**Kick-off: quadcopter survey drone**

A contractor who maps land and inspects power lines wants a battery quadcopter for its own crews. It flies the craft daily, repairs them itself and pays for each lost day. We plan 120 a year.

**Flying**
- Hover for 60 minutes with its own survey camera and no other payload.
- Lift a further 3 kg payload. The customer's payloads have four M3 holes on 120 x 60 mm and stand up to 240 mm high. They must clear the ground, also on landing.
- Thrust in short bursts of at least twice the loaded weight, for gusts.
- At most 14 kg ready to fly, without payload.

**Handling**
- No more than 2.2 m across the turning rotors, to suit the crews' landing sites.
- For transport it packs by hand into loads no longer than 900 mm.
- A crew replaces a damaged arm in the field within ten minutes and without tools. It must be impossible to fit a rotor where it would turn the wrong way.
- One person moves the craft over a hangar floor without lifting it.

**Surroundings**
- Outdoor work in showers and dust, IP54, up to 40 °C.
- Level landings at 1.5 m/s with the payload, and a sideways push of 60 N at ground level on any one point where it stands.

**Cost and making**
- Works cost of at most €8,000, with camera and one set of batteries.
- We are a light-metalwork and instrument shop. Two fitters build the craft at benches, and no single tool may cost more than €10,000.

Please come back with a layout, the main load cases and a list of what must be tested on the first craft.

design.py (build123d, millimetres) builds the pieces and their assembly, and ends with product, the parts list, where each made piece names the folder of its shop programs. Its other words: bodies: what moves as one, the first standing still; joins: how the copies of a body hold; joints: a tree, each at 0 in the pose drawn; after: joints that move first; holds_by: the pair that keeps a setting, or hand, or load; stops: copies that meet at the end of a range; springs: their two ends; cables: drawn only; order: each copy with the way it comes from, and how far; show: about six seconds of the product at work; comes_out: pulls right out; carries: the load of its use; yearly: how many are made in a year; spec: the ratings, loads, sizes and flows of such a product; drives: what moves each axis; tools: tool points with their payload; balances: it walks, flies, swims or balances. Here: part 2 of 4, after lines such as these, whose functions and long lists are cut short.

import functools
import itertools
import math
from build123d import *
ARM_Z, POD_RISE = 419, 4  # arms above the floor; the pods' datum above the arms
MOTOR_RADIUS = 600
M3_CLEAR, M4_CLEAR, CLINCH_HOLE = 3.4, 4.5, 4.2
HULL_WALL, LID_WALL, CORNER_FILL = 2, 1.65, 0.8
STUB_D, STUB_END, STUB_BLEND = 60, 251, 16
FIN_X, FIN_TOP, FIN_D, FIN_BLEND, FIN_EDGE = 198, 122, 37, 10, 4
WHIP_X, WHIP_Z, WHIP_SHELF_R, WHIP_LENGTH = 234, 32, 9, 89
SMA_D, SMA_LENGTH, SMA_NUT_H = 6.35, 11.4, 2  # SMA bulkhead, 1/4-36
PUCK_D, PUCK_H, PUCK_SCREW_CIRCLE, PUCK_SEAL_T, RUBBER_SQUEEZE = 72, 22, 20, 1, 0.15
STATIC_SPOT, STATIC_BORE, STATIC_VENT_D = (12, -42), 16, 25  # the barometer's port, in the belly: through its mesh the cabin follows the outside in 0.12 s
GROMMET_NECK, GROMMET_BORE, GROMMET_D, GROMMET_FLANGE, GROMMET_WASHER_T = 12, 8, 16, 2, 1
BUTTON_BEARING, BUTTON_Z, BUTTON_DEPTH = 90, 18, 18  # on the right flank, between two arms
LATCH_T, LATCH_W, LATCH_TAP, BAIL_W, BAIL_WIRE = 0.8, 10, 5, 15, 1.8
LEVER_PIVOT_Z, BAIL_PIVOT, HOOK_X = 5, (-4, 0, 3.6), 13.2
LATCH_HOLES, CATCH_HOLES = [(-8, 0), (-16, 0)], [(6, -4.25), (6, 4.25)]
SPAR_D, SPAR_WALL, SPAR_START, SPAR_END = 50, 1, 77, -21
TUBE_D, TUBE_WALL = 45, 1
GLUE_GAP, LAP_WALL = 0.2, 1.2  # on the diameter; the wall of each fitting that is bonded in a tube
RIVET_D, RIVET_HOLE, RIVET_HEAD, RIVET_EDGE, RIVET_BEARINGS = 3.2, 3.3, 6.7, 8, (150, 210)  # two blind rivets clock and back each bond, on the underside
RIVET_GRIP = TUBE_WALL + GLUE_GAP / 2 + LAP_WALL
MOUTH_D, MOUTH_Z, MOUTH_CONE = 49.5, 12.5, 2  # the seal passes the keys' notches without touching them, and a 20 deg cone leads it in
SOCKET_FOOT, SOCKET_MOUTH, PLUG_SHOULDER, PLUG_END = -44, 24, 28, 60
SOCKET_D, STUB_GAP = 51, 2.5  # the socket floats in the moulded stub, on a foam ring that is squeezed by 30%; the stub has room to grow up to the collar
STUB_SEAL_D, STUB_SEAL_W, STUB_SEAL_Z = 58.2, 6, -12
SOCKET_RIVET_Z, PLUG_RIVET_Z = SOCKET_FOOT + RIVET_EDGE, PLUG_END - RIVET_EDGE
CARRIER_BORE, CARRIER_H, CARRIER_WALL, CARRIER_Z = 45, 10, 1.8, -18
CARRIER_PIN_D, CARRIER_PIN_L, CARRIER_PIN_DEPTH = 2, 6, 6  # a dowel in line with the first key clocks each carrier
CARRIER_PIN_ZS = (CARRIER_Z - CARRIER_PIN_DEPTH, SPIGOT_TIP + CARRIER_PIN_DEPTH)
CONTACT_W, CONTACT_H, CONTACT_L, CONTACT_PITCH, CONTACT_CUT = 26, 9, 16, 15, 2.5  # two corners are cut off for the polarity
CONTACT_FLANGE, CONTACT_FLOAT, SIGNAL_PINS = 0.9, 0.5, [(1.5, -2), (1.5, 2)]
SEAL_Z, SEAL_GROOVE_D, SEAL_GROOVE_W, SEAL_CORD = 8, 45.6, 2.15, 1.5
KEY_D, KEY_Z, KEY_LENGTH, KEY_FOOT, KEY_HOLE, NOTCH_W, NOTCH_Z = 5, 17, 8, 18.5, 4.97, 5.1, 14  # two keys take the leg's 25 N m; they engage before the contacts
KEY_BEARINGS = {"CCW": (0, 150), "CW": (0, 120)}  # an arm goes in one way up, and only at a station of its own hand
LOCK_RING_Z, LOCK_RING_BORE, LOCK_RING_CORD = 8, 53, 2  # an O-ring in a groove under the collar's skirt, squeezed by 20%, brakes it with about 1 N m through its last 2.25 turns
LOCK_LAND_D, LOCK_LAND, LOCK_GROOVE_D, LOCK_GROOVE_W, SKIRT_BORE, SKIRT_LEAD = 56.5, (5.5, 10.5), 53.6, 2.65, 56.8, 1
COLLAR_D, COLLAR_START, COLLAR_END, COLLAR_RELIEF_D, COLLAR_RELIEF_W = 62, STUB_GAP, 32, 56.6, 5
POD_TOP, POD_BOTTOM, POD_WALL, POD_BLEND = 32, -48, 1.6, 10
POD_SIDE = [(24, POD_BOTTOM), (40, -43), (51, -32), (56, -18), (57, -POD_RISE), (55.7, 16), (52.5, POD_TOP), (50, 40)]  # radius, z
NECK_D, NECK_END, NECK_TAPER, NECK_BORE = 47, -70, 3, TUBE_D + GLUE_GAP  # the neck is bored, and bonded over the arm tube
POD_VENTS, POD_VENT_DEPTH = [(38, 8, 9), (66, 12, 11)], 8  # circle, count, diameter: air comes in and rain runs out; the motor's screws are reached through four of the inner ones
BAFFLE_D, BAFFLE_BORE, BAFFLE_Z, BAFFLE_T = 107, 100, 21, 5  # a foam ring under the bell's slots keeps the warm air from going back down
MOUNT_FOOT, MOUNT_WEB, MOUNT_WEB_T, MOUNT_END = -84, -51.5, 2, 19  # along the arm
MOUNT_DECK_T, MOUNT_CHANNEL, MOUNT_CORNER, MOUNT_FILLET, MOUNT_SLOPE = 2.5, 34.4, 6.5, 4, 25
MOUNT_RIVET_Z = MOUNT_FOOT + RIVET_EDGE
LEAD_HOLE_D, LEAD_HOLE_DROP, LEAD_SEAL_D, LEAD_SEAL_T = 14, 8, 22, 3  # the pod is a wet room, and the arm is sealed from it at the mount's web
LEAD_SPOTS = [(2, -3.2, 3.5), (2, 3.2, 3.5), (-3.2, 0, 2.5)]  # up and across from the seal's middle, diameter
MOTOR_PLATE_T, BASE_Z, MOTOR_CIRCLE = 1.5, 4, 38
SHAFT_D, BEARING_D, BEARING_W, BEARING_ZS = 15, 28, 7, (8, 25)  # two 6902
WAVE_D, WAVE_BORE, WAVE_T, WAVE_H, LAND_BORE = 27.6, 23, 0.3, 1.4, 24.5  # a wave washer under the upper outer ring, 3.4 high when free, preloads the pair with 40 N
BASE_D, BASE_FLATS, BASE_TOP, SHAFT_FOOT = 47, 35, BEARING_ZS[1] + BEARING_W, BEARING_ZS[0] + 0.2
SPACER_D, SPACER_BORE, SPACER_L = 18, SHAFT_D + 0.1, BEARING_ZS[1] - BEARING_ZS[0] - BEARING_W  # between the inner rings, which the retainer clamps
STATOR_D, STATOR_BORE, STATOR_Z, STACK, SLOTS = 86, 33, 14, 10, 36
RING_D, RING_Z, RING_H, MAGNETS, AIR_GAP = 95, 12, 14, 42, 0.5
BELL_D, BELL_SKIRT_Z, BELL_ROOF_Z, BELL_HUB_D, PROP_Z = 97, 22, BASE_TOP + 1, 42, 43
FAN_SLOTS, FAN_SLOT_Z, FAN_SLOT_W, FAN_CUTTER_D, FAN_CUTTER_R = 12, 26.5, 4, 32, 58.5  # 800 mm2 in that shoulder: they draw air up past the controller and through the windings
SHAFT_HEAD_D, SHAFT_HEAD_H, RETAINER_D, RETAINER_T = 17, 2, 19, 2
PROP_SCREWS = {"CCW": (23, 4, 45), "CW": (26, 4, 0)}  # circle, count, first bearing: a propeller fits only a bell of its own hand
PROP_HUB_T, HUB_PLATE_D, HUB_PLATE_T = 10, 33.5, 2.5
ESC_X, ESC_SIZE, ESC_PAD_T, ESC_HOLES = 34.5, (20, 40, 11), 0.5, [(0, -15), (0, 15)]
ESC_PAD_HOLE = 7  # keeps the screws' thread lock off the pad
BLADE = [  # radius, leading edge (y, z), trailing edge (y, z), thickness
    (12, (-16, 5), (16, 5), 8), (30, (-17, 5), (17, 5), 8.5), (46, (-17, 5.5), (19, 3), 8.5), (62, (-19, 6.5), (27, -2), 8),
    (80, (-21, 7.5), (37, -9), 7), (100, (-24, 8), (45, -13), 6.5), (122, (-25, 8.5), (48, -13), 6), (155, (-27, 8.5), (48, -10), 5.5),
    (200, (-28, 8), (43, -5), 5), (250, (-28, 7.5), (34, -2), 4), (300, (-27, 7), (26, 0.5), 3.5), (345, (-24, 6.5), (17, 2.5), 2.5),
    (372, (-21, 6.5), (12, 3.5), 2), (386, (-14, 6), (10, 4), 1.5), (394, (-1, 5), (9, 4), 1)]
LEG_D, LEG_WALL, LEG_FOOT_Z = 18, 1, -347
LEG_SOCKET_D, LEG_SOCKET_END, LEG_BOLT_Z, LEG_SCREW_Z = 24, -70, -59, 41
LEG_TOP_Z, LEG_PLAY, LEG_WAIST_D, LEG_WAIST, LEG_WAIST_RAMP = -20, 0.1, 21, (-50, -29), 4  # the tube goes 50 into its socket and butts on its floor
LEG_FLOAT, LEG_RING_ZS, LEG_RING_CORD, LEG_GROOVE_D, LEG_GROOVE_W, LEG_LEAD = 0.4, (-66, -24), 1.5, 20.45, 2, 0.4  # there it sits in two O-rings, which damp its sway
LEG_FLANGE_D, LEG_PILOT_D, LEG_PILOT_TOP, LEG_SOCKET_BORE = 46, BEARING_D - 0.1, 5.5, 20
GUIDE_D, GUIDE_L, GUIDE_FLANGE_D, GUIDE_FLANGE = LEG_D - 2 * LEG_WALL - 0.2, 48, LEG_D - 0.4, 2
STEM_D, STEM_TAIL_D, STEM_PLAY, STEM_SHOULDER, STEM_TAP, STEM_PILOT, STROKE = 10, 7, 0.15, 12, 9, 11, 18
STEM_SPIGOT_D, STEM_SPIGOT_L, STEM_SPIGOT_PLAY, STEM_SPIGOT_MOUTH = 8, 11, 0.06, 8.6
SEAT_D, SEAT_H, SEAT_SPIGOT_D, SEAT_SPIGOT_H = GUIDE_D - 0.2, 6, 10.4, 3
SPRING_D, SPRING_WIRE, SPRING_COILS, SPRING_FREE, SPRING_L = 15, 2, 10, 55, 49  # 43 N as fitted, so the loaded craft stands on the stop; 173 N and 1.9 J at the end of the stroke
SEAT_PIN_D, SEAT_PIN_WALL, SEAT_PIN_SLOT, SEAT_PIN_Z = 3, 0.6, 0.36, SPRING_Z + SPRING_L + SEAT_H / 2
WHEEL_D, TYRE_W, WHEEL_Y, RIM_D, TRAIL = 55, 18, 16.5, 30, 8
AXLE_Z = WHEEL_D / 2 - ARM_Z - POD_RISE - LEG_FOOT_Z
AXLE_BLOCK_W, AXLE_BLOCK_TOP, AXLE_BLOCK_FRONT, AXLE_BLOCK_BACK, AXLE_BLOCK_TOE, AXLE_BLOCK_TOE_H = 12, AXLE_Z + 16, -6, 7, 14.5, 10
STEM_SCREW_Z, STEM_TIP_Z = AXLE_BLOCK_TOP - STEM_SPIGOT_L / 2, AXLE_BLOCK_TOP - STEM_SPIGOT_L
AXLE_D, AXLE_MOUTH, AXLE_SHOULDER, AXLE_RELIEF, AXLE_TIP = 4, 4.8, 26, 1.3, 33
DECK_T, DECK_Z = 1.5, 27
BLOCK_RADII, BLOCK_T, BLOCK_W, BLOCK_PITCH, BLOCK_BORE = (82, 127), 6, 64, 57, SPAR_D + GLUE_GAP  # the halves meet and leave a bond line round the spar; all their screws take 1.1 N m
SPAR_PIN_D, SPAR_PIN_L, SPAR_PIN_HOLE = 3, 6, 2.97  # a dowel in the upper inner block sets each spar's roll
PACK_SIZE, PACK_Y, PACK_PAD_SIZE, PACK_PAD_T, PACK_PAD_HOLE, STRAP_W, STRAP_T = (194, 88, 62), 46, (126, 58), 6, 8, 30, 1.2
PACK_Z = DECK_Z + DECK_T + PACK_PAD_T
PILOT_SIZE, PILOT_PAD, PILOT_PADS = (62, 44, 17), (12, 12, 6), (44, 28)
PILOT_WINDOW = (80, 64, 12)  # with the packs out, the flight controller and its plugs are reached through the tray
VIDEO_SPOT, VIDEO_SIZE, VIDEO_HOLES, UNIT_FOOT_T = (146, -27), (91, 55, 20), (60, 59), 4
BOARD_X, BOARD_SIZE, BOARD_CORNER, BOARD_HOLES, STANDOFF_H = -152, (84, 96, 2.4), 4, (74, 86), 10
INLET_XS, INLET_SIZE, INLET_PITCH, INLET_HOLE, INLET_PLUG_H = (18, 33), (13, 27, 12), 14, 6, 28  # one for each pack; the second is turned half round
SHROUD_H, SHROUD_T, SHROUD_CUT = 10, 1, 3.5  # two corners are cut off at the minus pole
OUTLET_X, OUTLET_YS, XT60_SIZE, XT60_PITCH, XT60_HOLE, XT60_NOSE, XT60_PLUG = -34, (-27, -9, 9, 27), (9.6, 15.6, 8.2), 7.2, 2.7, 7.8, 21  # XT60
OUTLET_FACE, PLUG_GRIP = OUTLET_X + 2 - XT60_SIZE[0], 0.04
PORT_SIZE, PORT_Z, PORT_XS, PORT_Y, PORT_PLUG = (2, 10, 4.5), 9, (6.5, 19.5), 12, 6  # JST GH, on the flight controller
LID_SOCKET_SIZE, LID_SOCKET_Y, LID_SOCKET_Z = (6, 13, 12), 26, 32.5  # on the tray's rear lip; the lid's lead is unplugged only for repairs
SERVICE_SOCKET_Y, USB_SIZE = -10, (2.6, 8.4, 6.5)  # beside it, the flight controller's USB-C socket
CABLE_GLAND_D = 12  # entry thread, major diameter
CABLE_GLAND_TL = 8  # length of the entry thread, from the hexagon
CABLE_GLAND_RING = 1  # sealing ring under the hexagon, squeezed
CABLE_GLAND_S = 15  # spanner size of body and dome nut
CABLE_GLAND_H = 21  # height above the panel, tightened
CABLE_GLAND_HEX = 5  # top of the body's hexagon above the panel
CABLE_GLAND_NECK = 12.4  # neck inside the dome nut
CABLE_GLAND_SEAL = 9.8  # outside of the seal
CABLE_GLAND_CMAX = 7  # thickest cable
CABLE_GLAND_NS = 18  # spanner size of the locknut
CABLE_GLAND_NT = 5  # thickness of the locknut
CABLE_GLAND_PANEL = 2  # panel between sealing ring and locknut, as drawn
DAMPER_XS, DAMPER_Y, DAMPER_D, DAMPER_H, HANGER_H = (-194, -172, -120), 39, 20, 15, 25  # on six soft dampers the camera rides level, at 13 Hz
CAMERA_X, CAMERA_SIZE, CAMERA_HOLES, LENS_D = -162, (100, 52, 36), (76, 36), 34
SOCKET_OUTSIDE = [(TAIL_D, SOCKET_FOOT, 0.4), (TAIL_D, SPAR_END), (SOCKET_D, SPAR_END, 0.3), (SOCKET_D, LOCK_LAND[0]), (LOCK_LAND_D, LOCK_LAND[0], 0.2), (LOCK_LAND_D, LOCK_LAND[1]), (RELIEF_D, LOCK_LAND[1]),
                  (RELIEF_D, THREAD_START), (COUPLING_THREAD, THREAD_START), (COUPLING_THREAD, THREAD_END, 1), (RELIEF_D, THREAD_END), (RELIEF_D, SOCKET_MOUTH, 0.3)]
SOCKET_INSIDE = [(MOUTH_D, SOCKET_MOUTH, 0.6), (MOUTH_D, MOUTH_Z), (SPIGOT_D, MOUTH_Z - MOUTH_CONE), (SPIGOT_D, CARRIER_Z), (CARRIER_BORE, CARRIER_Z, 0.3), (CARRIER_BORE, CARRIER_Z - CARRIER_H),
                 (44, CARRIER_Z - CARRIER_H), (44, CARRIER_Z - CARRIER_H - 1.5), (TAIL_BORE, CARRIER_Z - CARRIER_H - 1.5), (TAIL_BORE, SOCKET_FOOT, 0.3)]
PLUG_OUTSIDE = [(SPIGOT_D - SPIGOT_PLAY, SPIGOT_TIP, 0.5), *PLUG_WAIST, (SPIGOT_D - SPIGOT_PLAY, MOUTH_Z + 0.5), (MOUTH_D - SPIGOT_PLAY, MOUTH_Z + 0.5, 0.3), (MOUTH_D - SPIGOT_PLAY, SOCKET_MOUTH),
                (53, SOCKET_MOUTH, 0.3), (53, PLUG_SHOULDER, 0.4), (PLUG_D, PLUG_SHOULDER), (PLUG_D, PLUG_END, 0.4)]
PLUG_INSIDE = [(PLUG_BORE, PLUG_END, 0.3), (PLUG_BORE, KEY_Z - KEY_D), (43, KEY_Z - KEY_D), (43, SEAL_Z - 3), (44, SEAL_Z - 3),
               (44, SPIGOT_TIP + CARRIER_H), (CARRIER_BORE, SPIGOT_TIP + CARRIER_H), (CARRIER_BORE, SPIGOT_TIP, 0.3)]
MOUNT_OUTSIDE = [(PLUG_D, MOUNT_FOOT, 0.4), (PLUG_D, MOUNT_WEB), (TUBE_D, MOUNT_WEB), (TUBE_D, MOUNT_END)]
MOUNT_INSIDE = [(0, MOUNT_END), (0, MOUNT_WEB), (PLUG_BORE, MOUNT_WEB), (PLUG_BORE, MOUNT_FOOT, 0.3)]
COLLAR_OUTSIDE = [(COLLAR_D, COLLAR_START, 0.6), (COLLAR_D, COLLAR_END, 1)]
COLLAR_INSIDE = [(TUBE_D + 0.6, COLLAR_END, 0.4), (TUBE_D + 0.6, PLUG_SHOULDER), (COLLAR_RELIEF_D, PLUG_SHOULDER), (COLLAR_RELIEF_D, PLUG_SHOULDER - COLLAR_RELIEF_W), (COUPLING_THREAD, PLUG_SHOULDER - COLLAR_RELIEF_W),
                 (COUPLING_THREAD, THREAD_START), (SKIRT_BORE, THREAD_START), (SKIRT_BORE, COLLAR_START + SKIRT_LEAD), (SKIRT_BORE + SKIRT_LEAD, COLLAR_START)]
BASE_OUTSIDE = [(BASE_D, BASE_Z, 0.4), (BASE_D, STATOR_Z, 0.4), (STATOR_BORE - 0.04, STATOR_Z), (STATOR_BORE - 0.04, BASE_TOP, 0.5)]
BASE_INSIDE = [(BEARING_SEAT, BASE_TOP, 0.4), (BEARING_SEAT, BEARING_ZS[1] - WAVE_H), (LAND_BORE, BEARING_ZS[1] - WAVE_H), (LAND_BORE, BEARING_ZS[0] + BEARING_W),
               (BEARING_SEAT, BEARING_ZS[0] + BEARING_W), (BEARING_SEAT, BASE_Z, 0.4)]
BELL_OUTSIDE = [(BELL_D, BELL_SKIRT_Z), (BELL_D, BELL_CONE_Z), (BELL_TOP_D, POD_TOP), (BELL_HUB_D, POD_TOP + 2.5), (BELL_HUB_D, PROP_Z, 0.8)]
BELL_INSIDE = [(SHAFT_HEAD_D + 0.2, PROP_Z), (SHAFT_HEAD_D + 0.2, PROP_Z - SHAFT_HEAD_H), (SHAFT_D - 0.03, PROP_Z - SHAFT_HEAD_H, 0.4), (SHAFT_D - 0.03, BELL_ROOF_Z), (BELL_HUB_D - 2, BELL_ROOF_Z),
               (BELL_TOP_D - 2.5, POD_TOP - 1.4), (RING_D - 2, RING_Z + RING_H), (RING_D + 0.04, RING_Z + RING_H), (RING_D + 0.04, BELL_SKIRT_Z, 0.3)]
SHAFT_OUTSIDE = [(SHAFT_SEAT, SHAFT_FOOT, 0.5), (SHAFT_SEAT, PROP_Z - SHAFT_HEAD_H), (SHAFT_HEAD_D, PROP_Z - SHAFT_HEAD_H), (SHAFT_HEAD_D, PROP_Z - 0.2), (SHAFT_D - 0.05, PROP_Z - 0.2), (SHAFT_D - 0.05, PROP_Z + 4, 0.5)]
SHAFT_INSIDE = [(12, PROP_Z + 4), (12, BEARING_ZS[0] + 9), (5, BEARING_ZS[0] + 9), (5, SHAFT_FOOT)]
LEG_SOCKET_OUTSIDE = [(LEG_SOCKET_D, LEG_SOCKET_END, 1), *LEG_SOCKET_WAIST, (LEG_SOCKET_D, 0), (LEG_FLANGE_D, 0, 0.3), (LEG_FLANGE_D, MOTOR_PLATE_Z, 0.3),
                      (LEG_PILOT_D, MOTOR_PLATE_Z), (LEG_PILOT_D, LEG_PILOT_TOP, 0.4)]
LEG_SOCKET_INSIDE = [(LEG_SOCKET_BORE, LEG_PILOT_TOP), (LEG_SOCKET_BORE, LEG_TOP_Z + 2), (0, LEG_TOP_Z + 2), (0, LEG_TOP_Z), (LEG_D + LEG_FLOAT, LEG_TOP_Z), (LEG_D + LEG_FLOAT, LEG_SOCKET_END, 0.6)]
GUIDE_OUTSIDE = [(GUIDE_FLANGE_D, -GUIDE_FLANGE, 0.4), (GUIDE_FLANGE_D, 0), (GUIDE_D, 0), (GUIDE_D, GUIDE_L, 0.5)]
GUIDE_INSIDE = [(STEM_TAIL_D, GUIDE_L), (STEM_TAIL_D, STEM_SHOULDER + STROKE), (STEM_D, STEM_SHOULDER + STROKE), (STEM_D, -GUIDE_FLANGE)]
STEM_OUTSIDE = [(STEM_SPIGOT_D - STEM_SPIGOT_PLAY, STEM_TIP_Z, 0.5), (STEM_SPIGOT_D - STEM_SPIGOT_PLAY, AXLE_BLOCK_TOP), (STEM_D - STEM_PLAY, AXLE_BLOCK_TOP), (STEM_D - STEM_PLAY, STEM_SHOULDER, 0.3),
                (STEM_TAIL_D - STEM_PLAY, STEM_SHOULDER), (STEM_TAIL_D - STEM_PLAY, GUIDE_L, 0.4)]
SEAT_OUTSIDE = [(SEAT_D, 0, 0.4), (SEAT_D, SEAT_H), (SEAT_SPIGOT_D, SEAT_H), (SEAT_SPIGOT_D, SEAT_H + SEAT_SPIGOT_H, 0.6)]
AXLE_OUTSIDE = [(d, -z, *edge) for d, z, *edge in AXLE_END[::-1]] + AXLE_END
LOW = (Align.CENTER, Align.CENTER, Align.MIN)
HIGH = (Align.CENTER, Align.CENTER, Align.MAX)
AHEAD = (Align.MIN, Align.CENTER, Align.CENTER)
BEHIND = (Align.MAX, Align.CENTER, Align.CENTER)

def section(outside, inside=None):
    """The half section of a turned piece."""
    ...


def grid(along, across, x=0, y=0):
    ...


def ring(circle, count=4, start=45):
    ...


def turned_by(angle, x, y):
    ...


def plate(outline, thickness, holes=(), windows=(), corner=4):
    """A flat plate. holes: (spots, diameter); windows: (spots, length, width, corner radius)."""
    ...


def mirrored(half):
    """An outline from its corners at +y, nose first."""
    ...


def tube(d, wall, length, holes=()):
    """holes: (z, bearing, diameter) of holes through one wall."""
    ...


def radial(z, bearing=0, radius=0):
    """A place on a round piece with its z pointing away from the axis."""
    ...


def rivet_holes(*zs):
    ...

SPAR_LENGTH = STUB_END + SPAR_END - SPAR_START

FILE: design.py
SPAR_HOLES = [(BLOCK_RADII[0] - SPAR_START, 0, SPAR_PIN_D + 0.1), *rivet_holes(STUB_END + SOCKET_RIVET_Z - SPAR_START)]
TUBE_START = STUB_END + PLUG_SHOULDER
TUBE_LENGTH = MOTOR_RADIUS + MOUNT_WEB - TUBE_START
TUBE_HOLES = rivet_holes(PLUG_RIVET_Z - PLUG_SHOULDER, MOTOR_RADIUS + MOUNT_RIVET_Z - TUBE_START)
SOCKET_HOLES = [(CARRIER_PIN_ZS[0], 0, CARRIER_PIN_D + 0.05), *rivet_holes(SOCKET_RIVET_Z)]
PLUG_HOLES = [(CARRIER_PIN_ZS[1], 0, CARRIER_PIN_D + 0.05), *rivet_holes(PLUG_RIVET_Z)]
LEG_LENGTH = LEG_TOP_Z - LEG_FOOT_Z
LEG_HOLES = [(LEG_SCREW_Z, 0, M3_CLEAR), *[(z, bearing, d) for z, d in ((SEAT_PIN_Z, SEAT_PIN_D), (LEG_BOLT_Z - LEG_FOOT_Z, M3_CLEAR)) for bearing in (90, -90)]]


def make_spar():
    return tube(SPAR_D, SPAR_WALL, SPAR_LENGTH, SPAR_HOLES)


def make_arm_tube():
    return tube(TUBE_D, TUBE_WALL, TUBE_LENGTH, TUBE_HOLES)


def make_leg_tube():
    drilled = tube(LEG_D, LEG_WALL, LEG_LENGTH, LEG_HOLES)
    with BuildPart() as leg:
        add(drilled)
        chamfer(leg.faces().sort_by(Axis.Z)[-1].outer_wire().edges(), LEG_LEAD)
    return leg.part


def ring_groove(z, width, *diameters):
    """The section of an O-ring's groove between two diameters."""
    return section([(max(diameters), z - width / 2), (max(diameters), z + width / 2)], [(min(diameters), z + width / 2), (min(diameters), z - width / 2)])


def arm_socket(hand):
    with BuildPart() as socket:
        revolve(section(SOCKET_OUTSIDE, SOCKET_INSIDE), Axis.Z)
        revolve(ring_groove(LOCK_RING_Z, LOCK_GROOVE_W, LOCK_GROOVE_D, COLLAR_D), Axis.Z, mode=Mode.SUBTRACT)
        for z, bearing, d in SOCKET_HOLES:
            with Locations(radial(z, bearing)):
                Cylinder(d / 2, STUB_D, align=LOW, mode=Mode.SUBTRACT)
        with Locations(*[Rot(0, 0, bearing) * Pos(MOUTH_D / 2, 0, NOTCH_Z) for bearing in KEY_BEARINGS[hand]]):  # notches for the keys
            Box(10, NOTCH_W, SOCKET_MOUTH, align=LOW, mode=Mode.SUBTRACT)
    return socket.part


def make_arm_socket_ccw():
    return arm_socket("CCW")


def make_arm_socket_cw():
    return arm_socket("CW")


def arm_plug(hand):
    with BuildPart() as plug:
        revolve(section(PLUG_OUTSIDE, PLUG_INSIDE), Axis.Z)
        with BuildSketch(Plane.XZ):
            with Locations((SEAL_GROOVE_D / 2, SEAL_Z)):
                Rectangle(3, SEAL_GROOVE_W, align=(Align.MIN, Align.CENTER))
        revolve(axis=Axis.Z, mode=Mode.SUBTRACT)
        for z, bearing, d in PLUG_HOLES + [(KEY_Z, bearing, KEY_HOLE) for bearing in KEY_BEARINGS[hand]]:
            with Locations(radial(z, bearing)):
                Cylinder(d / 2, STUB_D, align=LOW, mode=Mode.SUBTRACT)
    return plug.part


def make_arm_plug_ccw():
    return arm_plug("CCW")


def make_arm_plug_cw():
    return arm_plug("CW")


def make_stub_seal():
    with BuildPart() as seal:
        Cylinder(STUB_SEAL_D / 2, STUB_SEAL_W, align=LOW)
        Hole(SOCKET_D / 2)
    return seal.part


def make_collar():
    with BuildPart() as collar:
        revolve(section(COLLAR_OUTSIDE, COLLAR_INSIDE), Axis.Z)
    return collar.part


def polarised(length, width, cut, toward, grow=0):
    """The section of a plug, with the two corners that lie toward an axis cut off, and larger by grow all round."""
    with BuildSketch(mode=Mode.PRIVATE) as outline:
        Rectangle(length + 2 * grow, width + 2 * grow)
        chamfer(outline.vertices().group_by(toward)[-1], cut + (2 - math.sqrt(2)) * grow)
    return outline.sketch


def contact_section(grow=0):
    return polarised(CONTACT_H, CONTACT_W, CONTACT_CUT, Axis.X, grow)


def make_contact_carrier():
    face_d, draft = CARRIER_BORE - GLUE_GAP, 0.1  # draft: a side, over the height
    window = [Pos(0, 0, z) * contact_section(GLUE_GAP / 2 + grow) for z, grow in ((0, 0), (CARRIER_H, draft))]
    with BuildPart() as carrier:
        revolve(section([(face_d, 0), (face_d - 2 * draft, CARRIER_H, 0.4)]), Axis.Z)
        with BuildSketch(Plane.XY.offset(CARRIER_H)):  # cored out behind its face
            Circle(CARRIER_BORE / 2 - CARRIER_WALL)
            RectangleRounded(CONTACT_H + 2 * CARRIER_WALL, CONTACT_W + 2 * CARRIER_WALL, CARRIER_WALL, mode=Mode.SUBTRACT)
        extrude(amount=CARRIER_WALL - CARRIER_H, taper=1, mode=Mode.SUBTRACT)
        fillet(carrier.faces().filter_by(Plane.XY).sort_by(Axis.Z)[1].edges(), CARRIER_WALL / 3)
        loft(window, mode=Mode.SUBTRACT)
        with BuildSketch(Plane.XY.offset(CARRIER_PIN_DEPTH - CARRIER_PIN_D)):  # notch for the dowel
            with Locations((CARRIER_BORE / 2, 0)):
                Rectangle(4 * CARRIER_WALL, CARRIER_PIN_D + 0.1)
        extrude(amount=CARRIER_H, taper=-0.6, mode=Mode.SUBTRACT)
    return carrier.part


def make_motor_mount():
    """A spigot in the arm tube, a web, and a deck between two sloping walls. The origin is on the motor's axis."""
    web, under = MOUNT_WEB + MOUNT_WEB_T, POD_RISE - MOUNT_DECK_T
    with BuildPart() as mount:
        revolve(section(MOUNT_OUTSIDE, MOUNT_INSIDE), Axis.Z)
        with BuildSketch(Plane.XZ):
            with Locations((POD_RISE, web)):  # above the deck
                RectangleRounded(TUBE_D, 2 * TUBE_D, MOUNT_FILLET, align=(Align.MIN, Align.MIN))
            Polygon((under, MOUNT_END), (under - TUBE_D, MOUNT_END), (under - TUBE_D, MOUNT_END - TUBE_D / math.tan(math.radians(MOUNT_SLOPE))), align=None)
        extrude(amount=TUBE_D, both=True, mode=Mode.SUBTRACT)
        with BuildSketch(Plane.YZ.offset(under)):  # the channel under it
            with Locations((0, web)):
                RectangleRounded(MOUNT_CHANNEL, 2 * TUBE_D, MOUNT_CORNER, align=(Align.CENTER, Align.MIN))
        extrude(amount=-TUBE_D, mode=Mode.SUBTRACT)
        with BuildSketch(Plane.YZ.offset(POD_RISE)):
            Circle((LEG_SOCKET_D + LEG_PLAY) / 2)
            with Locations(*ring(MOTOR_CIRCLE)):
                Circle(M4_CLEAR / 2)
        extrude(amount=-MOUNT_DECK_T, mode=Mode.SUBTRACT)
        with Locations((-LEAD_HOLE_DROP, 0, MOUNT_WEB)):
            Cylinder(LEAD_HOLE_D / 2, MOUNT_WEB_T, align=LOW, mode=Mode.SUBTRACT)
        with Locations(*[radial(MOUNT_RIVET_Z, bearing) for bearing in RIVET_BEARINGS]):
            Cylinder(RIVET_HOLE / 2, TUBE_D, align=LOW, mode=Mode.SUBTRACT)
    return mount.part


def make_lead_seal():
    with BuildPart() as seal:
        with BuildSketch():
            Circle(LEAD_SEAL_D / 2)
            for x, y, d in LEAD_SPOTS:
                with Locations((x, y)):
                    Circle(d / 2, mode=Mode.SUBTRACT)
        extrude(amount=LEAD_SEAL_T)
    return seal.part


def pod_form(inset, neck_end):
    """The pod with its neck toward -x, shut above its rim: its outside, or with the wall as inset the room within."""
    side = Edge.make_spline([(r, 0, z) for r, z in POD_SIDE], [(1, 0, 0), (-0.35, 0, 1)])
    stations = [side.param_at_point((r, 0, z)) for r, z in POD_SIDE]
    points = [side @ t + (side % t).rotate(Axis.Y, -90) * inset for t in stations]
    with BuildPart() as form:
        with BuildSketch(Plane.XZ):
            with BuildLine():
                Spline(*[(p.X, p.Z) for p in points], tangents=[(1, 0), (-0.35, 1)])
                Polyline((points[-1].X, points[-1].Z), (0, points[-1].Z), (0, points[0].Z), (points[0].X, points[0].Z))
            make_face()
        revolve(axis=Axis.Z)
        with BuildSketch(Plane.YZ.shift_origin((0, 0, -POD_RISE)).offset(neck_end)):
            Circle(NECK_D / 2 - inset + (neck_end - NECK_END) * math.tan(math.radians(NECK_TAPER)))
        extrude(amount=-neck_end - POD_SIDE[0][0], taper=-NECK_TAPER)
        fillet([e for e in form.edges().filter_by(GeomType.BSPLINE) if e.center().X < -POD_SIDE[0][0]], POD_BLEND + inset)
        split(bisect_by=Plane.XY.offset(POD_TOP + 4 - inset), keep=Keep.BOTTOM)
    return form.part


def pod_holes():
    """Each drilled hole of the pod's floor, and its diameter."""
    return [((0, 0), LEG_SOCKET_D + 0.5)] + [(spot, d) for circle, count, d in POD_VENTS for spot in ring(circle, count)]


def make_pod():
    outside, room = pod_form(0, NECK_END), pod_form(POD_WALL, NECK_END)
    with BuildPart() as pod:
        add(outside)
        add(room, mode=Mode.SUBTRACT)
        split(bisect_by=Plane.XY.offset(POD_TOP), keep=Keep.BOTTOM)
        with BuildSketch(Plane.YZ.shift_origin((0, 0, -POD_RISE))):
            Circle(NECK_BORE / 2)
        extrude(amount=NECK_END, mode=Mode.SUBTRACT)
        with BuildSketch(Plane.XY.offset(POD_BOTTOM)):
            for spot, d in pod_holes():
                with Locations(spot):
                    Circle(d / 2)
        extrude(amount=POD_VENT_DEPTH, mode=Mode.SUBTRACT)
    return pod.part


def make_pod_baffle():
    with BuildPart() as baffle:
        Cylinder(BAFFLE_D / 2, BAFFLE_T, align=LOW)
        Hole(BAFFLE_BORE / 2)
    return baffle.part

# The motor

def make_motor_plate():
    """It lies under the motor, and its tongue carries the speed controller and leads its heat to the mount."""
    with BuildPart() as part:
        with BuildSketch() as flat:
            Circle(BASE_D / 2)
            Rectangle(ESC_X + ESC_SIZE[0] / 2 + 0.5, ESC_SIZE[1] + 1, align=(Align.MIN, Align.CENTER))
            fillet(flat.vertices().group_by(Axis.X)[-1], 3)
            Circle(LEG_PILOT_D / 2 + 0.15, mode=Mode.SUBTRACT)
            with Locations(*ring(MOTOR_CIRCLE)):
                Circle(M4_CLEAR / 2, mode=Mode.SUBTRACT)
            with Locations((ESC_X, 0)), Locations(*ESC_HOLES):
                Circle(M3_CLEAR / 2, mode=Mode.SUBTRACT)
        extrude(amount=MOTOR_PLATE_T)
    return part.part


def make_motor_base():
    with BuildPart() as base:
        revolve(section(BASE_OUTSIDE, BASE_INSIDE), Axis.Z)
        Box(BASE_FLATS, BASE_FLATS, BASE_TOP, align=LOW, mode=Mode.INTERSECT)
        with Locations(*[(x, y, STATOR_Z) for x, y in ring(MOTOR_CIRCLE)]):
            Hole(2, STATOR_Z - BASE_Z)
    return base.part


def motor_bell(hand):
    with BuildPart() as bell:
        revolve(section(BELL_OUTSIDE, BELL_INSIDE), Axis.Z)
        with Locations(*ring(*PROP_SCREWS[hand])):
            Hole(1.5)
        with Locations((0, 0, FAN_SLOT_Z)), PolarLocations(FAN_CUTTER_R, FAN_SLOTS):
            Cylinder(FAN_CUTTER_D / 2, FAN_SLOT_W, align=LOW, mode=Mode.SUBTRACT)
    return bell.part


def make_motor_bell_ccw():
    return motor_bell("CCW")


def make_motor_bell_cw():
    return motor_bell("CW")


def make_motor_shaft():
    with BuildPart() as shaft:
        revolve(section(SHAFT_OUTSIDE, SHAFT_INSIDE), Axis.Z)
    return shaft.part


def make_bearing_spacer():
    with BuildPart() as spacer:
        Cylinder(SPACER_D / 2, SPACER_L, align=LOW)
        Hole(SPACER_BORE / 2)
    return spacer.part


def make_bearing_retainer():
    with BuildPart() as retainer:
        Cylinder(RETAINER_D / 2, RETAINER_T, align=LOW)
        Hole(5.3 / 2)
    return retainer.part


def make_hub_plate():
    """It has the screw circles of both hands."""
    with BuildPart() as part:
        with BuildSketch():
            Circle(HUB_PLATE_D / 2)
            Circle(4, mode=Mode.SUBTRACT)
            with Locations(*[spot for screws in PROP_SCREWS.values() for spot in ring(*screws)]):
                Circle(M3_CLEAR / 2, mode=Mode.SUBTRACT)
        extrude(amount=HUB_PLATE_T)
    return part.part


def make_stator_core():
    with BuildPart() as core:
        with BuildSketch():
            Circle(STATOR_D / 2)
            with PolarLocations(35.75, SLOTS, 180 / SLOTS):
                Trapezoid(4.7, 10.5, 85, rotation=90, mode=Mode.SUBTRACT)
                Rectangle(16, 1.6, align=(Align.MIN, Align.CENTER), mode=Mode.SUBTRACT)
            Circle(27.5, mode=Mode.SUBTRACT)
            with PolarLocations(22, 6):
                Rectangle(12, 3)
            Circle(STATOR_BORE / 2 + 2)
            Circle(STATOR_BORE / 2, mode=Mode.SUBTRACT)
        extrude(amount=STACK)
    return core.part


def make_stator_winding():
    with BuildPart() as coil:
        with BuildSketch(Plane.YZ.offset(31)):
            with Locations((0, STACK / 2)):
                RectangleRounded(5, STACK + 5, 2)
                Rectangle(2.7, STACK, mode=Mode.SUBTRACT)
        extrude(amount=9.5)
    with BuildPart() as winding:
        with Locations((0, 0, -0.5)):  # the wires from coil to coil
            Cylinder(32, 1.5, align=HIGH)
            Cylinder(29.5, 1.5, align=HIGH, mode=Mode.SUBTRACT)
        with PolarLocations(0, SLOTS):
            add(coil.part)
    return winding.part


def make_magnet_ring():
    with BuildPart() as rotor:
        with BuildSketch():
            Circle(RING_D / 2)
            Circle(STATOR_D / 2 + AIR_GAP, mode=Mode.SUBTRACT)
            with PolarLocations(STATOR_D / 2 + 1.5, MAGNETS):
                Rectangle(2.6, 1.4, mode=Mode.SUBTRACT)
        extrude(amount=RING_H)
    return rotor.part


def aerofoil(radius, lead, trail, thickness):
    nose, tail = Vector(radius, *lead), Vector(radius, *trail)
    chord = tail - nose
    up = chord.normalized().rotate(Axis.X, 90) * thickness
    camber = min(max((radius - 40) / 60, 0), 1) * 0.35
    shape = [(1, 0.03), (0.8, 0.27), (0.5, 0.47), (0.25, 0.5), (0.06, 0.3)]
    points = [nose + chord * s + up * (camber * 4 * s * (1 - s) + side * h) for side, run in ((1, shape), (0, [(0, 0)]), (-1, shape[::-1])) for s, h in run]
    return Wire([Edge.make_spline(points, parameters=list(range(len(points)))), Edge.make_line(points[-1], points[0])])


def clockwise_blades(hand):
    """A propeller with clockwise blades, its hub drilled for the bells of a hand."""
    blade = Solid.make_loft([aerofoil(*row) for row in BLADE])
    with BuildPart() as propeller:
        Cylinder(BELL_HUB_D / 2, PROP_HUB_T, align=LOW)
        fillet(propeller.edges().sort_by(Axis.Z)[-1], 4)
        with PolarLocations(0, 2):
            add(blade)
        with Locations(*ring(*PROP_SCREWS[hand])):
            Hole(1.6)
        Hole(SHAFT_D / 2)
    return propeller.part


def make_clockwise_propeller():
    return clockwise_blades("CW")


def make_anticlockwise_propeller():
    return mirror(clockwise_blades("CCW"), Plane.XZ)


# The leg

def make_leg_socket():
    with BuildPart() as socket:
        revolve(section(LEG_SOCKET_OUTSIDE, LEG_SOCKET_INSIDE), Axis.Z)
        for z in LEG_RING_ZS:
            revolve(ring_groove(z, LEG_GROOVE_W, LEG_D, LEG_GROOVE_D), Axis.Z, mode=Mode.SUBTRACT)
        with Locations(*[(x, y, BASE_Z) for x, y in ring(MOTOR_CIRCLE)]):
            Hole(M4_CLEAR / 2, BASE_Z)
        with Locations(radial(LEG_BOLT_Z, 90)):
            Cylinder(M3_CLEAR / 2, 2 * LEG_SOCKET_D, mode=Mode.SUBTRACT)
    return socket.part


def make_stem_guide():
    with BuildPart() as guide:
        revolve(section(GUIDE_OUTSIDE, GUIDE_INSIDE), Axis.Z)
        with Locations(radial(LEG_SCREW_Z)):
            Cylinder(1.5, LEG_D, align=LOW, mode=Mode.SUBTRACT)
    return guide.part


def make_wheel_stem():
    with BuildPart() as stem:
        revolve(section(STEM_OUTSIDE), Axis.Z)
        with Locations((0, 0, GUIDE_L)):
            Hole(1.5, STEM_TAP)
            Hole(1.25, STEM_PILOT)
        with Locations(radial(STEM_SCREW_Z)):
            Cylinder(1.5, 2 * STEM_D, mode=Mode.SUBTRACT)
    return stem.part


def make_spring_seat():
    """One is screwed on the stem; another, upside down, is pinned in the tube."""
    with BuildPart() as seat:
        revolve(section(SEAT_OUTSIDE), Axis.Z)
        Hole(M3_CLEAR / 2)
        with Locations(radial(SEAT_H / 2, 90)):
            Cylinder(SEAT_PIN_D / 2, LEG_D, mode=Mode.SUBTRACT)
    return seat.part


def make_leg_spring():
    with BuildPart() as spring:
        Cylinder(SPRING_D / 2, SPRING_L, align=LOW)
        Hole(SPRING_D / 2 - SPRING_WIRE)
    return spring.part


def axle_block_blank():
    """It lies on its side: x the way that the wheels trail, y up the leg, z along the axle."""
    sole, instep = AXLE_Z - AXLE_BLOCK_TOE_H / 2, AXLE_Z + AXLE_BLOCK_TOE_H / 2
    outline = [(AXLE_BLOCK_FRONT, AXLE_BLOCK_TOP), (AXLE_BLOCK_BACK, AXLE_BLOCK_TOP), (AXLE_BLOCK_BACK, instep), (AXLE_BLOCK_TOE, instep), (AXLE_BLOCK_TOE, sole), (TRAIL / 4, sole), (AXLE_BLOCK_FRONT, STEM_TIP_Z - 3)]
    return plate(outline, AXLE_BLOCK_W, corner=1)


def axle_block_seats():
    """Where its holes enter, with z out of it: the stem's, the stem screw's, the axle's and the axle screw's."""
    middle, up, back = AXLE_BLOCK_W / 2, (-90, 0, 0), (0, 90, 0)
    return Location((0, AXLE_BLOCK_TOP, middle), up), Location((AXLE_BLOCK_BACK, STEM_SCREW_Z, middle), back), Pos(TRAIL, AXLE_Z, AXLE_BLOCK_W), Location((AXLE_BLOCK_TOE, AXLE_Z, middle), back)


def make_axle_block():
    blank, (stem, stem_screw, axle, axle_screw) = axle_block_blank(), axle_block_seats()
    with BuildPart() as part:
        add(blank)
        with Locations(stem):
            CounterSinkHole(STEM_SPIGOT_D / 2, STEM_SPIGOT_MOUTH / 2, STEM_SPIGOT_L + 1, 90)
            with Locations((0, 0, -STEM_SPIGOT_L - 1)):  # the drill's point
                Cone(0, STEM_SPIGOT_D / 2, 0.3 * STEM_SPIGOT_D, align=HIGH, mode=Mode.SUBTRACT)
        with Locations(stem_screw):
            Cylinder(M3_CLEAR / 2, AXLE_BLOCK_BACK, align=HIGH, mode=Mode.SUBTRACT)
        with Locations(axle):
            CounterSinkHole(AXLE_D / 2, AXLE_MOUTH / 2, AXLE_BLOCK_W, 90)
        with Locations(axle_screw):
            Cylinder(1.5, AXLE_BLOCK_TOE - TRAIL, align=HIGH, mode=Mode.SUBTRACT)
    return part.part


def make_axle():
    with BuildPart() as axle:
        revolve(section(AXLE_OUTSIDE), Axis.Z)
    return axle.part


# Bought units

def round_part(outside, inside=None):
    with BuildPart() as part:
        revolve(section(outside, inside), Axis.Z)
    return part.part


def sleeve(d, bore, height):
    return round_part([(d, 0), (d, height)], [(bore, height), (bore, 0)])


def make_tyre():
    with BuildPart() as tyre:
        Cylinder(WHEEL_D / 2, TYRE_W)
        fillet(tyre.edges().filter_by(GeomType.CIRCLE), 6)
        Hole(RIM_D / 2)
    return tyre.part


def make_wheel_hub():
    inner, outer = AXLE_BLOCK_W / 2 + 0.3 - WHEEL_Y, AXLE_SHOULDER - 0.3 - WHEEL_Y
    with BuildPart() as hub:
        revolve(section([(10, inner), (10, -8), (RIM_D, -8), (RIM_D, 8.5), (RIM_D - 4, 8.5), (12, 6.5), (9, outer)], [(AXLE_D + 0.15, outer), (AXLE_D + 0.15, inner)]), Axis.Z)
        with PolarLocations(9.5, 6):
            Hole(2)
    return hub.part


def screw(head, d, length):
    """A socket screw, its head's bearing face at z = 0; head: "cap" ISO 4762, "button" ISO 7380."""
    key = {2.5: 1.5, 3: 2, 4: 2.5, 5: 3}[d] + 0.5 * (head == "cap")
    across, top = {"cap": (1.5 * d + 1, d), "button": (1.9 * d, 0.55 * d)}[head]
    with BuildPart() as part:
        with BuildSketch(Plane.XZ):
            with BuildLine():
                Polyline((0, top), (0, -length), (0.38 * d, -length), (d / 2, 0.12 * d - length), (d / 2, 0), (across / 2, 0))
                if head == "button":
                    Line((across / 2, 0), (across / 2, 0.08 * d))
                    RadiusArc((across / 2, 0.08 * d), (0.42 * d, top), -1.1 * d)
                    Line((0.42 * d, top), (0, top))
                else:
                    Polyline((across / 2, 0), (across / 2, 0.9 * d), (across / 2 - 0.1 * d, top), (0, top))
            make_face()
        revolve(axis=Axis.Z)
        with BuildSketch(Plane.XY.offset(top)):
            RegularPolygon(key / 2, 6, major_radius=False)
        extrude(amount=-0.4 * d, mode=Mode.SUBTRACT)
    return part.part


def hexagon(flats, bore, height):
    with BuildPart() as part:
        with BuildSketch():
            RegularPolygon(flats / 2, 6, major_radius=False)
            Circle(bore / 2, mode=Mode.SUBTRACT)
        extrude(amount=height)
    return part.part


def make_locknut():
    body = hexagon(5.5, 3, 2.4)
    with BuildPart() as nut:
        add(body)
        revolve(section([(5.2, 2.4), (5.2, 4, 0.4)], [(3, 4), (3, 2.4)]), Axis.Z)
    return nut.part


def make_clinch_nut():
    return round_part([(CLINCH_HOLE, -0.9), (CLINCH_HOLE, 0), (6.3, 0), (6.3, 1.5)], [(3, 1.5), (3, -0.9)])


def dowel(d, length):
    return round_part([(d, 0, d / 10), (d, length, d / 10)])


def make_seat_pin():
    with BuildPart() as pin:
        Cylinder(SEAT_PIN_D / 2, LEG_D)
        chamfer(pin.edges().filter_by(GeomType.CIRCLE), SEAT_PIN_WALL / 2)
        Hole(SEAT_PIN_D / 2 - SEAT_PIN_WALL)
        Box(SEAT_PIN_D, SEAT_PIN_SLOT, LEG_D, align=BEHIND, mode=Mode.SUBTRACT)
    return pin.part


def make_wave_washer():
    """Three waves, at its working height."""
    swing = (WAVE_H - WAVE_T) / 2
    rims = [Edge.make_spline([(*turned_by(a, d / 2, 0), swing * (1 + math.cos(math.radians(3 * a)))) for a in range(0, 360, 10)], periodic=True) for d in (WAVE_BORE, WAVE_D)]
    with BuildPart() as washer:
        extrude(Face.make_surface_from_curves(*rims), amount=WAVE_T, dir=(0, 0, 1))
    return washer.part


def make_grommet():
    """The wall lies between z = 0 and its thickness."""
    with BuildPart() as grommet:
        with Locations((0, 0, -GROMMET_FLANGE), (0, 0, HULL_WALL)):
            Cylinder(GROMMET_D / 2, GROMMET_FLANGE, align=LOW)
        fillet(grommet.edges().filter_by(GeomType.CIRCLE), 0.4 * GROMMET_FLANGE)
        Cylinder(GROMMET_NECK / 2, HULL_WALL, align=LOW)
        Hole(GROMMET_BORE / 2)
    return grommet.part


def make_static_vent():
    """A sticky ring with the mesh across it."""
    return round_part([(STATIC_VENT_D, 0), (STATIC_VENT_D, 0.8)], [(0, 0.8), (0, 0.6), (STATIC_BORE, 0.6), (STATIC_BORE, 0)])


def make_blind_rivet():
    """As set, with the stump of its mandrel in it."""
    back = -RIVET_GRIP - RIVET_D
    return round_part([(2.9, back - 1.3, 0.6), (2.9, back), (3.5, back), (4.6, -RIVET_GRIP - 1.3), (RIVET_D, -RIVET_GRIP), (RIVET_D, 0), (RIVET_HEAD, 0), (RIVET_HEAD, 0.45), (4.3, 1.05), (2, 1.3)],
                      [(2, 0.4), (0, 0.4), (0, back - 1.3)])


def o_ring(bore, cord):
    with BuildPart() as seal:
        Torus((bore + cord) / 2, cord / 2)
    return seal.part


def make_bearing_outer_ring():
    return round_part([(BEARING_D, 0, 0.3), (BEARING_D, BEARING_W, 0.3)], [(19.7, BEARING_W), (19.7, 0)])


def make_arm_receptacle():
    """It floats in its carrier between a flange and two latches, and its funnels find the pins. The flange bears on z = 0."""
    grow, back = GLUE_GAP / 2 - CONTACT_FLOAT, CONTACT_FLANGE - CONTACT_L
    body, side = contact_section(grow), CONTACT_W / 2 + grow
    with BuildPart() as receptacle:
        extrude(body, back)
        Box(CONTACT_H + 3, CONTACT_W + 3, CONTACT_FLANGE, align=LOW)
        with BuildSketch(Plane.YZ):
            Polygon((side, back), (side + 1.3, -CARRIER_H - 0.1), (side, -CARRIER_H - 0.1), align=None)
            mirror(about=Plane.YZ)
        extrude(amount=1.5, both=True)
        with Locations((0, 0, -1)), GridLocations(0, 2 * side - 3.3, 1, 2):  # slots free the latches
            Box(CONTACT_H, 1.3, CONTACT_L, align=HIGH, mode=Mode.SUBTRACT)
        with Locations((0, 0, CONTACT_FLANGE)):
            with GridLocations(0, CONTACT_PITCH, 1, 2):
                CounterSinkHole(1.8, 2.6, 8, 90)
            with Locations(*SIGNAL_PINS):
                CounterSinkHole(0.55, 1.3, 8, 90)
    return receptacle.part


def make_arm_connector():
    """Its flange bears on z = 0. The power pins lead, and centre the receptacle for the signal pins."""
    body = contact_section()
    pins = [(round_part([(d, -length, 0.3 * d), (d, 0)]), spots) for d, length, spots in ((3.5, 7.5, [(0, -CONTACT_PITCH / 2), (0, CONTACT_PITCH / 2)]), (1, 5, SIGNAL_PINS))]
    with BuildPart() as connector:
        extrude(body, CONTACT_L - CONTACT_FLANGE)
        Box(CONTACT_H + 3, CONTACT_W + 3, CONTACT_FLANGE, align=HIGH)
        for pin, spots in pins:
            with Locations((0, 0, -CONTACT_FLANGE)), Locations(*spots):
                add(pin)
    return connector.part


def case(size, corner=3, holes=()):
    """The case of an electronic unit, standing on z = 0, with tapped M3 holes in its foot."""
    with BuildPart() as unit:
        with BuildSketch():
            RectangleRounded(*size[:2], corner)
        extrude(amount=size[2])
        chamfer(unit.faces().sort_by(Axis.Z)[-1].edges(), 1)
        for spot in holes:
            with Locations(spot):
                Cylinder(1.5, 6, align=LOW, mode=Mode.SUBTRACT)
    return unit.part


def radio_case(size, holes):
    """A case with four feet for M3 screws from above."""
    body = case(size)
    with BuildPart() as unit:
        add(body)
        with GridLocations(*holes, 2, 2):
            Cylinder(3.8, UNIT_FOOT_T, align=LOW)
            with Locations((0, 0, size[2])):
                CounterBoreHole(1.6, 3.3, size[2] - UNIT_FOOT_T)
    return unit.part


def finned(unit, size, count):
    with BuildPart() as part:
        add(unit)
        with Locations((0, 0, size[2])):
            with GridLocations(0, (size[1] - 12) / (count - 1), 1, count):
                Box(size[0], 2.5, 3, align=HIGH, mode=Mode.SUBTRACT)
    return part.part


def block(*size):
    with BuildPart() as part:
        Box(*size, align=LOW)
    return part.part


def make_lid_socket():
    with BuildPart() as socket:
        Box(*LID_SOCKET_SIZE, align=LOW)
        with Locations(Location((0, 0, LID_SOCKET_SIZE[2]), (0, -90, 0))):
            Box(*PORT_SIZE, align=BEHIND, mode=Mode.SUBTRACT)
    return socket.part


def make_service_socket():
    with BuildPart() as socket:
        Box(*LID_SOCKET_SIZE, align=LOW)
        with BuildSketch(Plane.XY.offset(LID_SOCKET_SIZE[2])):
            SlotOverall(USB_SIZE[1], USB_SIZE[0], rotation=90)
        extrude(amount=-USB_SIZE[2], mode=Mode.SUBTRACT)
    return socket.part


def make_speed_controller():
    return finned(case(ESC_SIZE, 1.5, ESC_HOLES), ESC_SIZE, 7)


def make_thermal_pad():
    length, width = ESC_SIZE[:2]
    return plate(mirrored([(-length / 2, width / 2), (length / 2, width / 2)]), ESC_PAD_T, [(ESC_HOLES, ESC_PAD_HOLE)], corner=1.5)


def make_video_sender():
    return finned(radio_case(VIDEO_SIZE, VIDEO_HOLES), VIDEO_SIZE, 9)


def pilot_ports():
    """The flight controller's sockets, x out of its case: four arms, GNSS, arming button, USB, supply, data radio, receiver, video."""
    length, width = PILOT_SIZE[0] / 2, PILOT_SIZE[1] / 2
    near, far = PORT_XS
    spots = [(-far, width, 90), (far, width, 90), (far, -width, -90), (-far, -width, -90), (near, width, 90), (-near, width, 90), (near, -width, -90),
             (-length, 0, 180), (length, PORT_Y, 0), (length, 0, 0), (length, -PORT_Y, 0)]
    return [Location((x, y, PORT_Z), angle) for x, y, angle in spots]


def make_flight_controller():
    body = case(PILOT_SIZE, 5)
    with BuildPart() as unit:
        add(body)
        with Locations(*pilot_ports()):
            Box(*PORT_SIZE, align=BEHIND, mode=Mode.SUBTRACT)
    return unit.part


def make_signal_plug():
    with BuildPart() as plug:
        Box(PORT_SIZE[0], PORT_SIZE[1] + PLUG_GRIP, PORT_SIZE[2], align=BEHIND)
        Box(PORT_PLUG - PORT_SIZE[0], PORT_SIZE[1] + 1, PORT_SIZE[2], align=AHEAD)
    return plug.part


def keyed(width, height):
    """The section of an XT60 plug across x, with two corners cut off at its minus pole, toward +y."""
    with BuildSketch(Plane.YZ) as outline:
        Rectangle(width, height)
        chamfer(outline.vertices().group_by(Axis.X)[-1], height / 3)
    return outline.sketch


def make_arm_outlet():
    nose = keyed(XT60_SIZE[1] - 2 + PLUG_GRIP, XT60_SIZE[2] - 2)
    with BuildPart() as outlet:
        Box(*XT60_SIZE, align=AHEAD)
        extrude(nose, XT60_NOSE, dir=(-1, 0, 0))
        with Locations((0, -XT60_PITCH / 2, 0), (0, XT60_PITCH / 2, 0)):
            Cylinder(2.15, 2 * XT60_NOSE, rotation=(0, 90, 0), mode=Mode.SUBTRACT)
        with Locations((OUTLET_X - OUTLET_FACE, 0, -XT60_SIZE[2] / 2)), GridLocations(0, XT60_PITCH, 1, 2):  # solder pins
            Cylinder(XT60_HOLE / 2 - 0.1, 3, align=HIGH)
    return outlet.part


def make_arm_lead_plug():
    shroud, nose = keyed(*XT60_SIZE[1:]), keyed(XT60_SIZE[1] - 2, XT60_SIZE[2] - 2)
    with BuildPart() as plug:
        extrude(shroud, XT60_PLUG, dir=(-1, 0, 0))
        extrude(nose, XT60_NOSE, dir=(-1, 0, 0), mode=Mode.SUBTRACT)
        with Locations(*[(-XT60_NOSE / 2 - 1, side * XT60_PITCH / 2, 0) for side in (-1, 1)]):
            Cylinder(2.15, XT60_NOSE, rotation=(0, 90, 0))
    return plug.part


def inlet_section(grow=0):
    return polarised(*INLET_SIZE[:2], SHROUD_CUT, -Axis.Y, grow)


def make_battery_inlet():
    body, pocket = inlet_section(), Pos(0, 0, INLET_SIZE[2]) * inlet_section(-SHROUD_T)
    with BuildPart() as inlet:
        extrude(body, INLET_SIZE[2] + SHROUD_H)
        extrude(pocket, SHROUD_H, mode=Mode.SUBTRACT)
        with Locations((0, 0, INLET_SIZE[2])), GridLocations(0, INLET_PITCH, 1, 2):
            Cylinder(4 + PLUG_GRIP / 2, SHROUD_H - 2, align=LOW)
        with GridLocations(0, INLET_PITCH, 1, 2):  # solder pins
            Cylinder(INLET_HOLE / 2 - 0.1, 3, align=HIGH)
    return inlet.part


def make_battery_plug():
    nose, grip = inlet_section(-SHROUD_T - 0.1), Pos(0, 0, SHROUD_H) * inlet_section()
    with BuildPart() as plug:
        extrude(nose, SHROUD_H)
        extrude(grip, INLET_PLUG_H - SHROUD_H)
        with GridLocations(0, INLET_PITCH, 1, 2):
            Cylinder(4, SHROUD_H, align=LOW, mode=Mode.SUBTRACT)
    return plug.part


def make_standoff():
    with BuildPart() as standoff:
        Cylinder(0.59 * 5.5, STANDOFF_H, align=LOW)
        chamfer(standoff.edges().filter_by(GeomType.CIRCLE), 0.08 * 5.5)
        with BuildSketch():
            RegularPolygon(5.5 / 2, 6, major_radius=False, rotation=30)
        extrude(amount=STANDOFF_H, mode=Mode.INTERSECT)
        Hole(1.5)
    return standoff.part


def make_battery_pack():
    with BuildPart() as pack:
        Box(*PACK_SIZE, align=LOW)
        fillet(pack.edges(), 6)
    return pack.part


def make_battery_strap():
    """Round the pack and the tray, through the tray's slot at +y and its window at -y."""
    side, height, window = PACK_SIZE[1] / 2, PACK_Z + PACK_SIZE[2] - DECK_Z, PILOT_WINDOW[1] / 2 - PACK_Y
    corners = [(side, 0), (side, height), (-side, height), (-side, PACK_Z - DECK_Z), (window - 1, 0)]
    with BuildPart() as strap:
        with BuildSketch(Plane.YZ):
            Polygon(*corners, align=None)
            offset(amount=STRAP_T)
            Polygon(*corners, align=None, mode=Mode.SUBTRACT)
        extrude(amount=STRAP_W / 2, both=True)
    return strap.part


def make_camera():
    body = case(CAMERA_SIZE, 8, grid(*CAMERA_HOLES))
    with BuildPart() as camera:
        add(body)
        Cylinder(LENS_D / 2, 7, align=HIGH)
        with Locations((0, 0, -7)):
            Cone(LENS_D / 2 - 2, LENS_D / 2 - 6, 3, align=LOW, mode=Mode.SUBTRACT)
    return camera.part


def make_camera_damper():
    """A thin hollow ball between a tapped boss and a stud."""
    with BuildPart() as damper:
        with BuildSketch(Plane.XZ):
            with Locations((0, DAMPER_H / 2)):
                RectangleRounded(DAMPER_D, DAMPER_H, 5)
                RectangleRounded(DAMPER_D - 2, DAMPER_H - 2, 4, mode=Mode.SUBTRACT)
            Rectangle(5, 7, align=(Align.CENTER, Align.MIN))
            split(bisect_by=Plane.YZ)
        revolve(axis=Axis.Z)
        Cylinder(1.5, 6, align=LOW, mode=Mode.SUBTRACT)
        with Locations((0, 0, DAMPER_H)):
            Cylinder(1.5, 6, align=LOW)
        with Locations(radial(DAMPER_H / 2, 0, DAMPER_D / 2)):  # it breathes through a pinhole
            Hole(0.5, 2)
    return damper.part


def make_puck():
    with BuildPart() as puck:
        with BuildSketch(Plane.XZ):
            with BuildLine():
                Polyline((0, PUCK_H), (0, 0), (FIN_D / 2 + 1, 0), (FIN_D / 2 + 3, 6), (PUCK_D / 2 - 1, 12), (PUCK_D / 2, 14), (PUCK_D / 2 - 1, 17))
                RadiusArc((PUCK_D / 2 - 1, 17), (0, PUCK_H), -130)
            make_face()
        revolve(axis=Axis.Z)
        with Locations(*ring(PUCK_SCREW_CIRCLE, 3, 0)):
            Cylinder(1.5, 6, align=LOW, mode=Mode.SUBTRACT)
    return puck.part


def make_whip_antenna():
    return round_part([(10, 0, 0.5), (10, 12), (7, 18), (6, WHIP_LENGTH, 1.5)], [(0, WHIP_LENGTH), (0, 8), (SMA_D, 8), (SMA_D, 0)])


def make_antenna_jack():
    return round_part([(4, -8), (4, -2), (9, -2), (9, 0), (SMA_D, 0), (SMA_D, SMA_LENGTH)])


def gland_hexagon(s, z, h):
    with BuildPart() as part:
        with Locations((0, 0, z)):
            Cylinder(0.578 * s, h, align=LOW)
        chamfer(part.faces().sort_by(Axis.Z)[-1].edges(), 0.05 * s)
        with BuildSketch(Plane.XY.offset(z)):
            RegularPolygon(s / 2, 6, major_radius=False)
        extrude(amount=h, mode=Mode.INTERSECT)
    return part.part


def make_cable_gland_body():
    r, top, end = CABLE_GLAND_D / 2, 0.66 * CABLE_GLAND_H, CABLE_GLAND_RING - CABLE_GLAND_TL
    with BuildPart() as body:
        add(gland_hexagon(CABLE_GLAND_S, CABLE_GLAND_RING, CABLE_GLAND_HEX - CABLE_GLAND_RING))
        with BuildSketch(Plane.XZ):  # entry thread below, neck for the dome nut above
            Polygon((0, end), (r - 0.7, end), (r, end + 0.7), (r, CABLE_GLAND_RING + 0.5), (CABLE_GLAND_NECK / 2, CABLE_GLAND_RING + 0.5), (CABLE_GLAND_NECK / 2, top), (0, top), align=None)
        revolve(axis=Axis.Z)
        with BuildSketch(Plane.XZ):  # cable bore, and the pocket of the seal
            Polygon((0, -CABLE_GLAND_TL - 1), (CABLE_GLAND_CMAX / 2 + 0.4, -CABLE_GLAND_TL - 1), (CABLE_GLAND_CMAX / 2 + 0.4, CABLE_GLAND_HEX), (CABLE_GLAND_SEAL / 2, CABLE_GLAND_HEX), (CABLE_GLAND_SEAL / 2, top + 1), (0, top + 1), align=None)
        revolve(axis=Axis.Z, mode=Mode.SUBTRACT)
    return body.part


def make_cable_gland_seal():
    with BuildPart() as seal:
        with BuildSketch(Plane.XZ):
            Polygon((CABLE_GLAND_CMAX / 2, CABLE_GLAND_HEX), (CABLE_GLAND_SEAL / 2 - 0.05, CABLE_GLAND_HEX), (CABLE_GLAND_SEAL / 2 - 0.05, 0.7 * CABLE_GLAND_H), (CABLE_GLAND_CMAX / 2 + 0.6, 0.93 * CABLE_GLAND_H), (CABLE_GLAND_CMAX / 2, 0.93 * CABLE_GLAND_H), align=None)
        revolve(axis=Axis.Z)
        with BuildSketch():  # the sealing ring under the hexagon
            Circle(CABLE_GLAND_S / 2)
            Circle(CABLE_GLAND_D / 2 + 0.1, mode=Mode.SUBTRACT)
        extrude(amount=CABLE_GLAND_RING)
    return seal.part

def make_cable_gland_dome_nut():
    low, mouth = CABLE_GLAND_HEX + 1, CABLE_GLAND_CMAX / 2 + 0.7
    with BuildPart() as nut:
        add(gland_hexagon(CABLE_GLAND_S, low, 0.64 * CABLE_GLAND_H - low))
        with BuildSketch(Plane.XZ):  # the rounded dome
            with BuildLine():
                Polyline((0, low), (0.48 * CABLE_GLAND_S, low), (0.48 * CABLE_GLAND_S, 0.7 * CABLE_GLAND_H))
                RadiusArc((0.48 * CABLE_GLAND_S, 0.7 * CABLE_GLAND_H), (mouth + 0.5, CABLE_GLAND_H), -0.42 * CABLE_GLAND_S)
                Polyline((mouth + 0.5, CABLE_GLAND_H), (0, CABLE_GLAND_H), (0, low))
            make_face()
        revolve(axis=Axis.Z)
        with BuildSketch(Plane.XZ):  # thread, then the cone that squeezes the seal
            Polygon((0, low - 1), (CABLE_GLAND_NECK / 2 + 0.05, low - 1), (CABLE_GLAND_NECK / 2 + 0.05, 0.67 * CABLE_GLAND_H), (CABLE_GLAND_SEAL / 2, 0.7 * CABLE_GLAND_H + 0.1), (mouth, 0.93 * CABLE_GLAND_H), (mouth, CABLE_GLAND_H + 1), (0, CABLE_GLAND_H + 1), align=None)
        revolve(axis=Axis.Z, mode=Mode.SUBTRACT)
    return nut.part


def make_cable_gland_locknut():
    with BuildPart() as nut:
        add(gland_hexagon(CABLE_GLAND_NS, CABLE_GLAND_PANEL, CABLE_GLAND_NT), rotation=(180, 0, 0))
        Cylinder(CABLE_GLAND_D / 2 + 0.05, 4 * CABLE_GLAND_H, mode=Mode.SUBTRACT)
    return nut.part


def make_arming_button():
    return round_part([(11, -BUTTON_DEPTH), (11, -12), (12, -12), (12, 0), (14, 0), (14, 1.5, 0.5), (9, 1.5), (9, 1.8)])


def make_latch_base():
    wide = LATCH_W - 2 * LATCH_T - 0.4
    with BuildPart() as base:
        with BuildSketch(Plane.XZ):
            with Locations((0, LEVER_PIVOT_Z)):
                Circle(2.7)
            Rectangle(5.4, LEVER_PIVOT_Z, align=(Align.CENTER, Align.MIN))
        extrude(amount=wide / 2, both=True)
        with Locations((-9, 0, 0)):
            Box(22, wide, LATCH_T, align=LOW)
        with Locations(*LATCH_HOLES):  # blind tapped collars, screwed from inside the hull
            Cylinder(2.3, LATCH_TAP + 0.7, align=LOW)
            Cylinder(1.25, LATCH_TAP, align=LOW, mode=Mode.SUBTRACT)
        with Locations((0, 0, LEVER_PIVOT_Z)):
            Cylinder(1, LATCH_W + 1, rotation=(90, 0, 0))
    return base.part
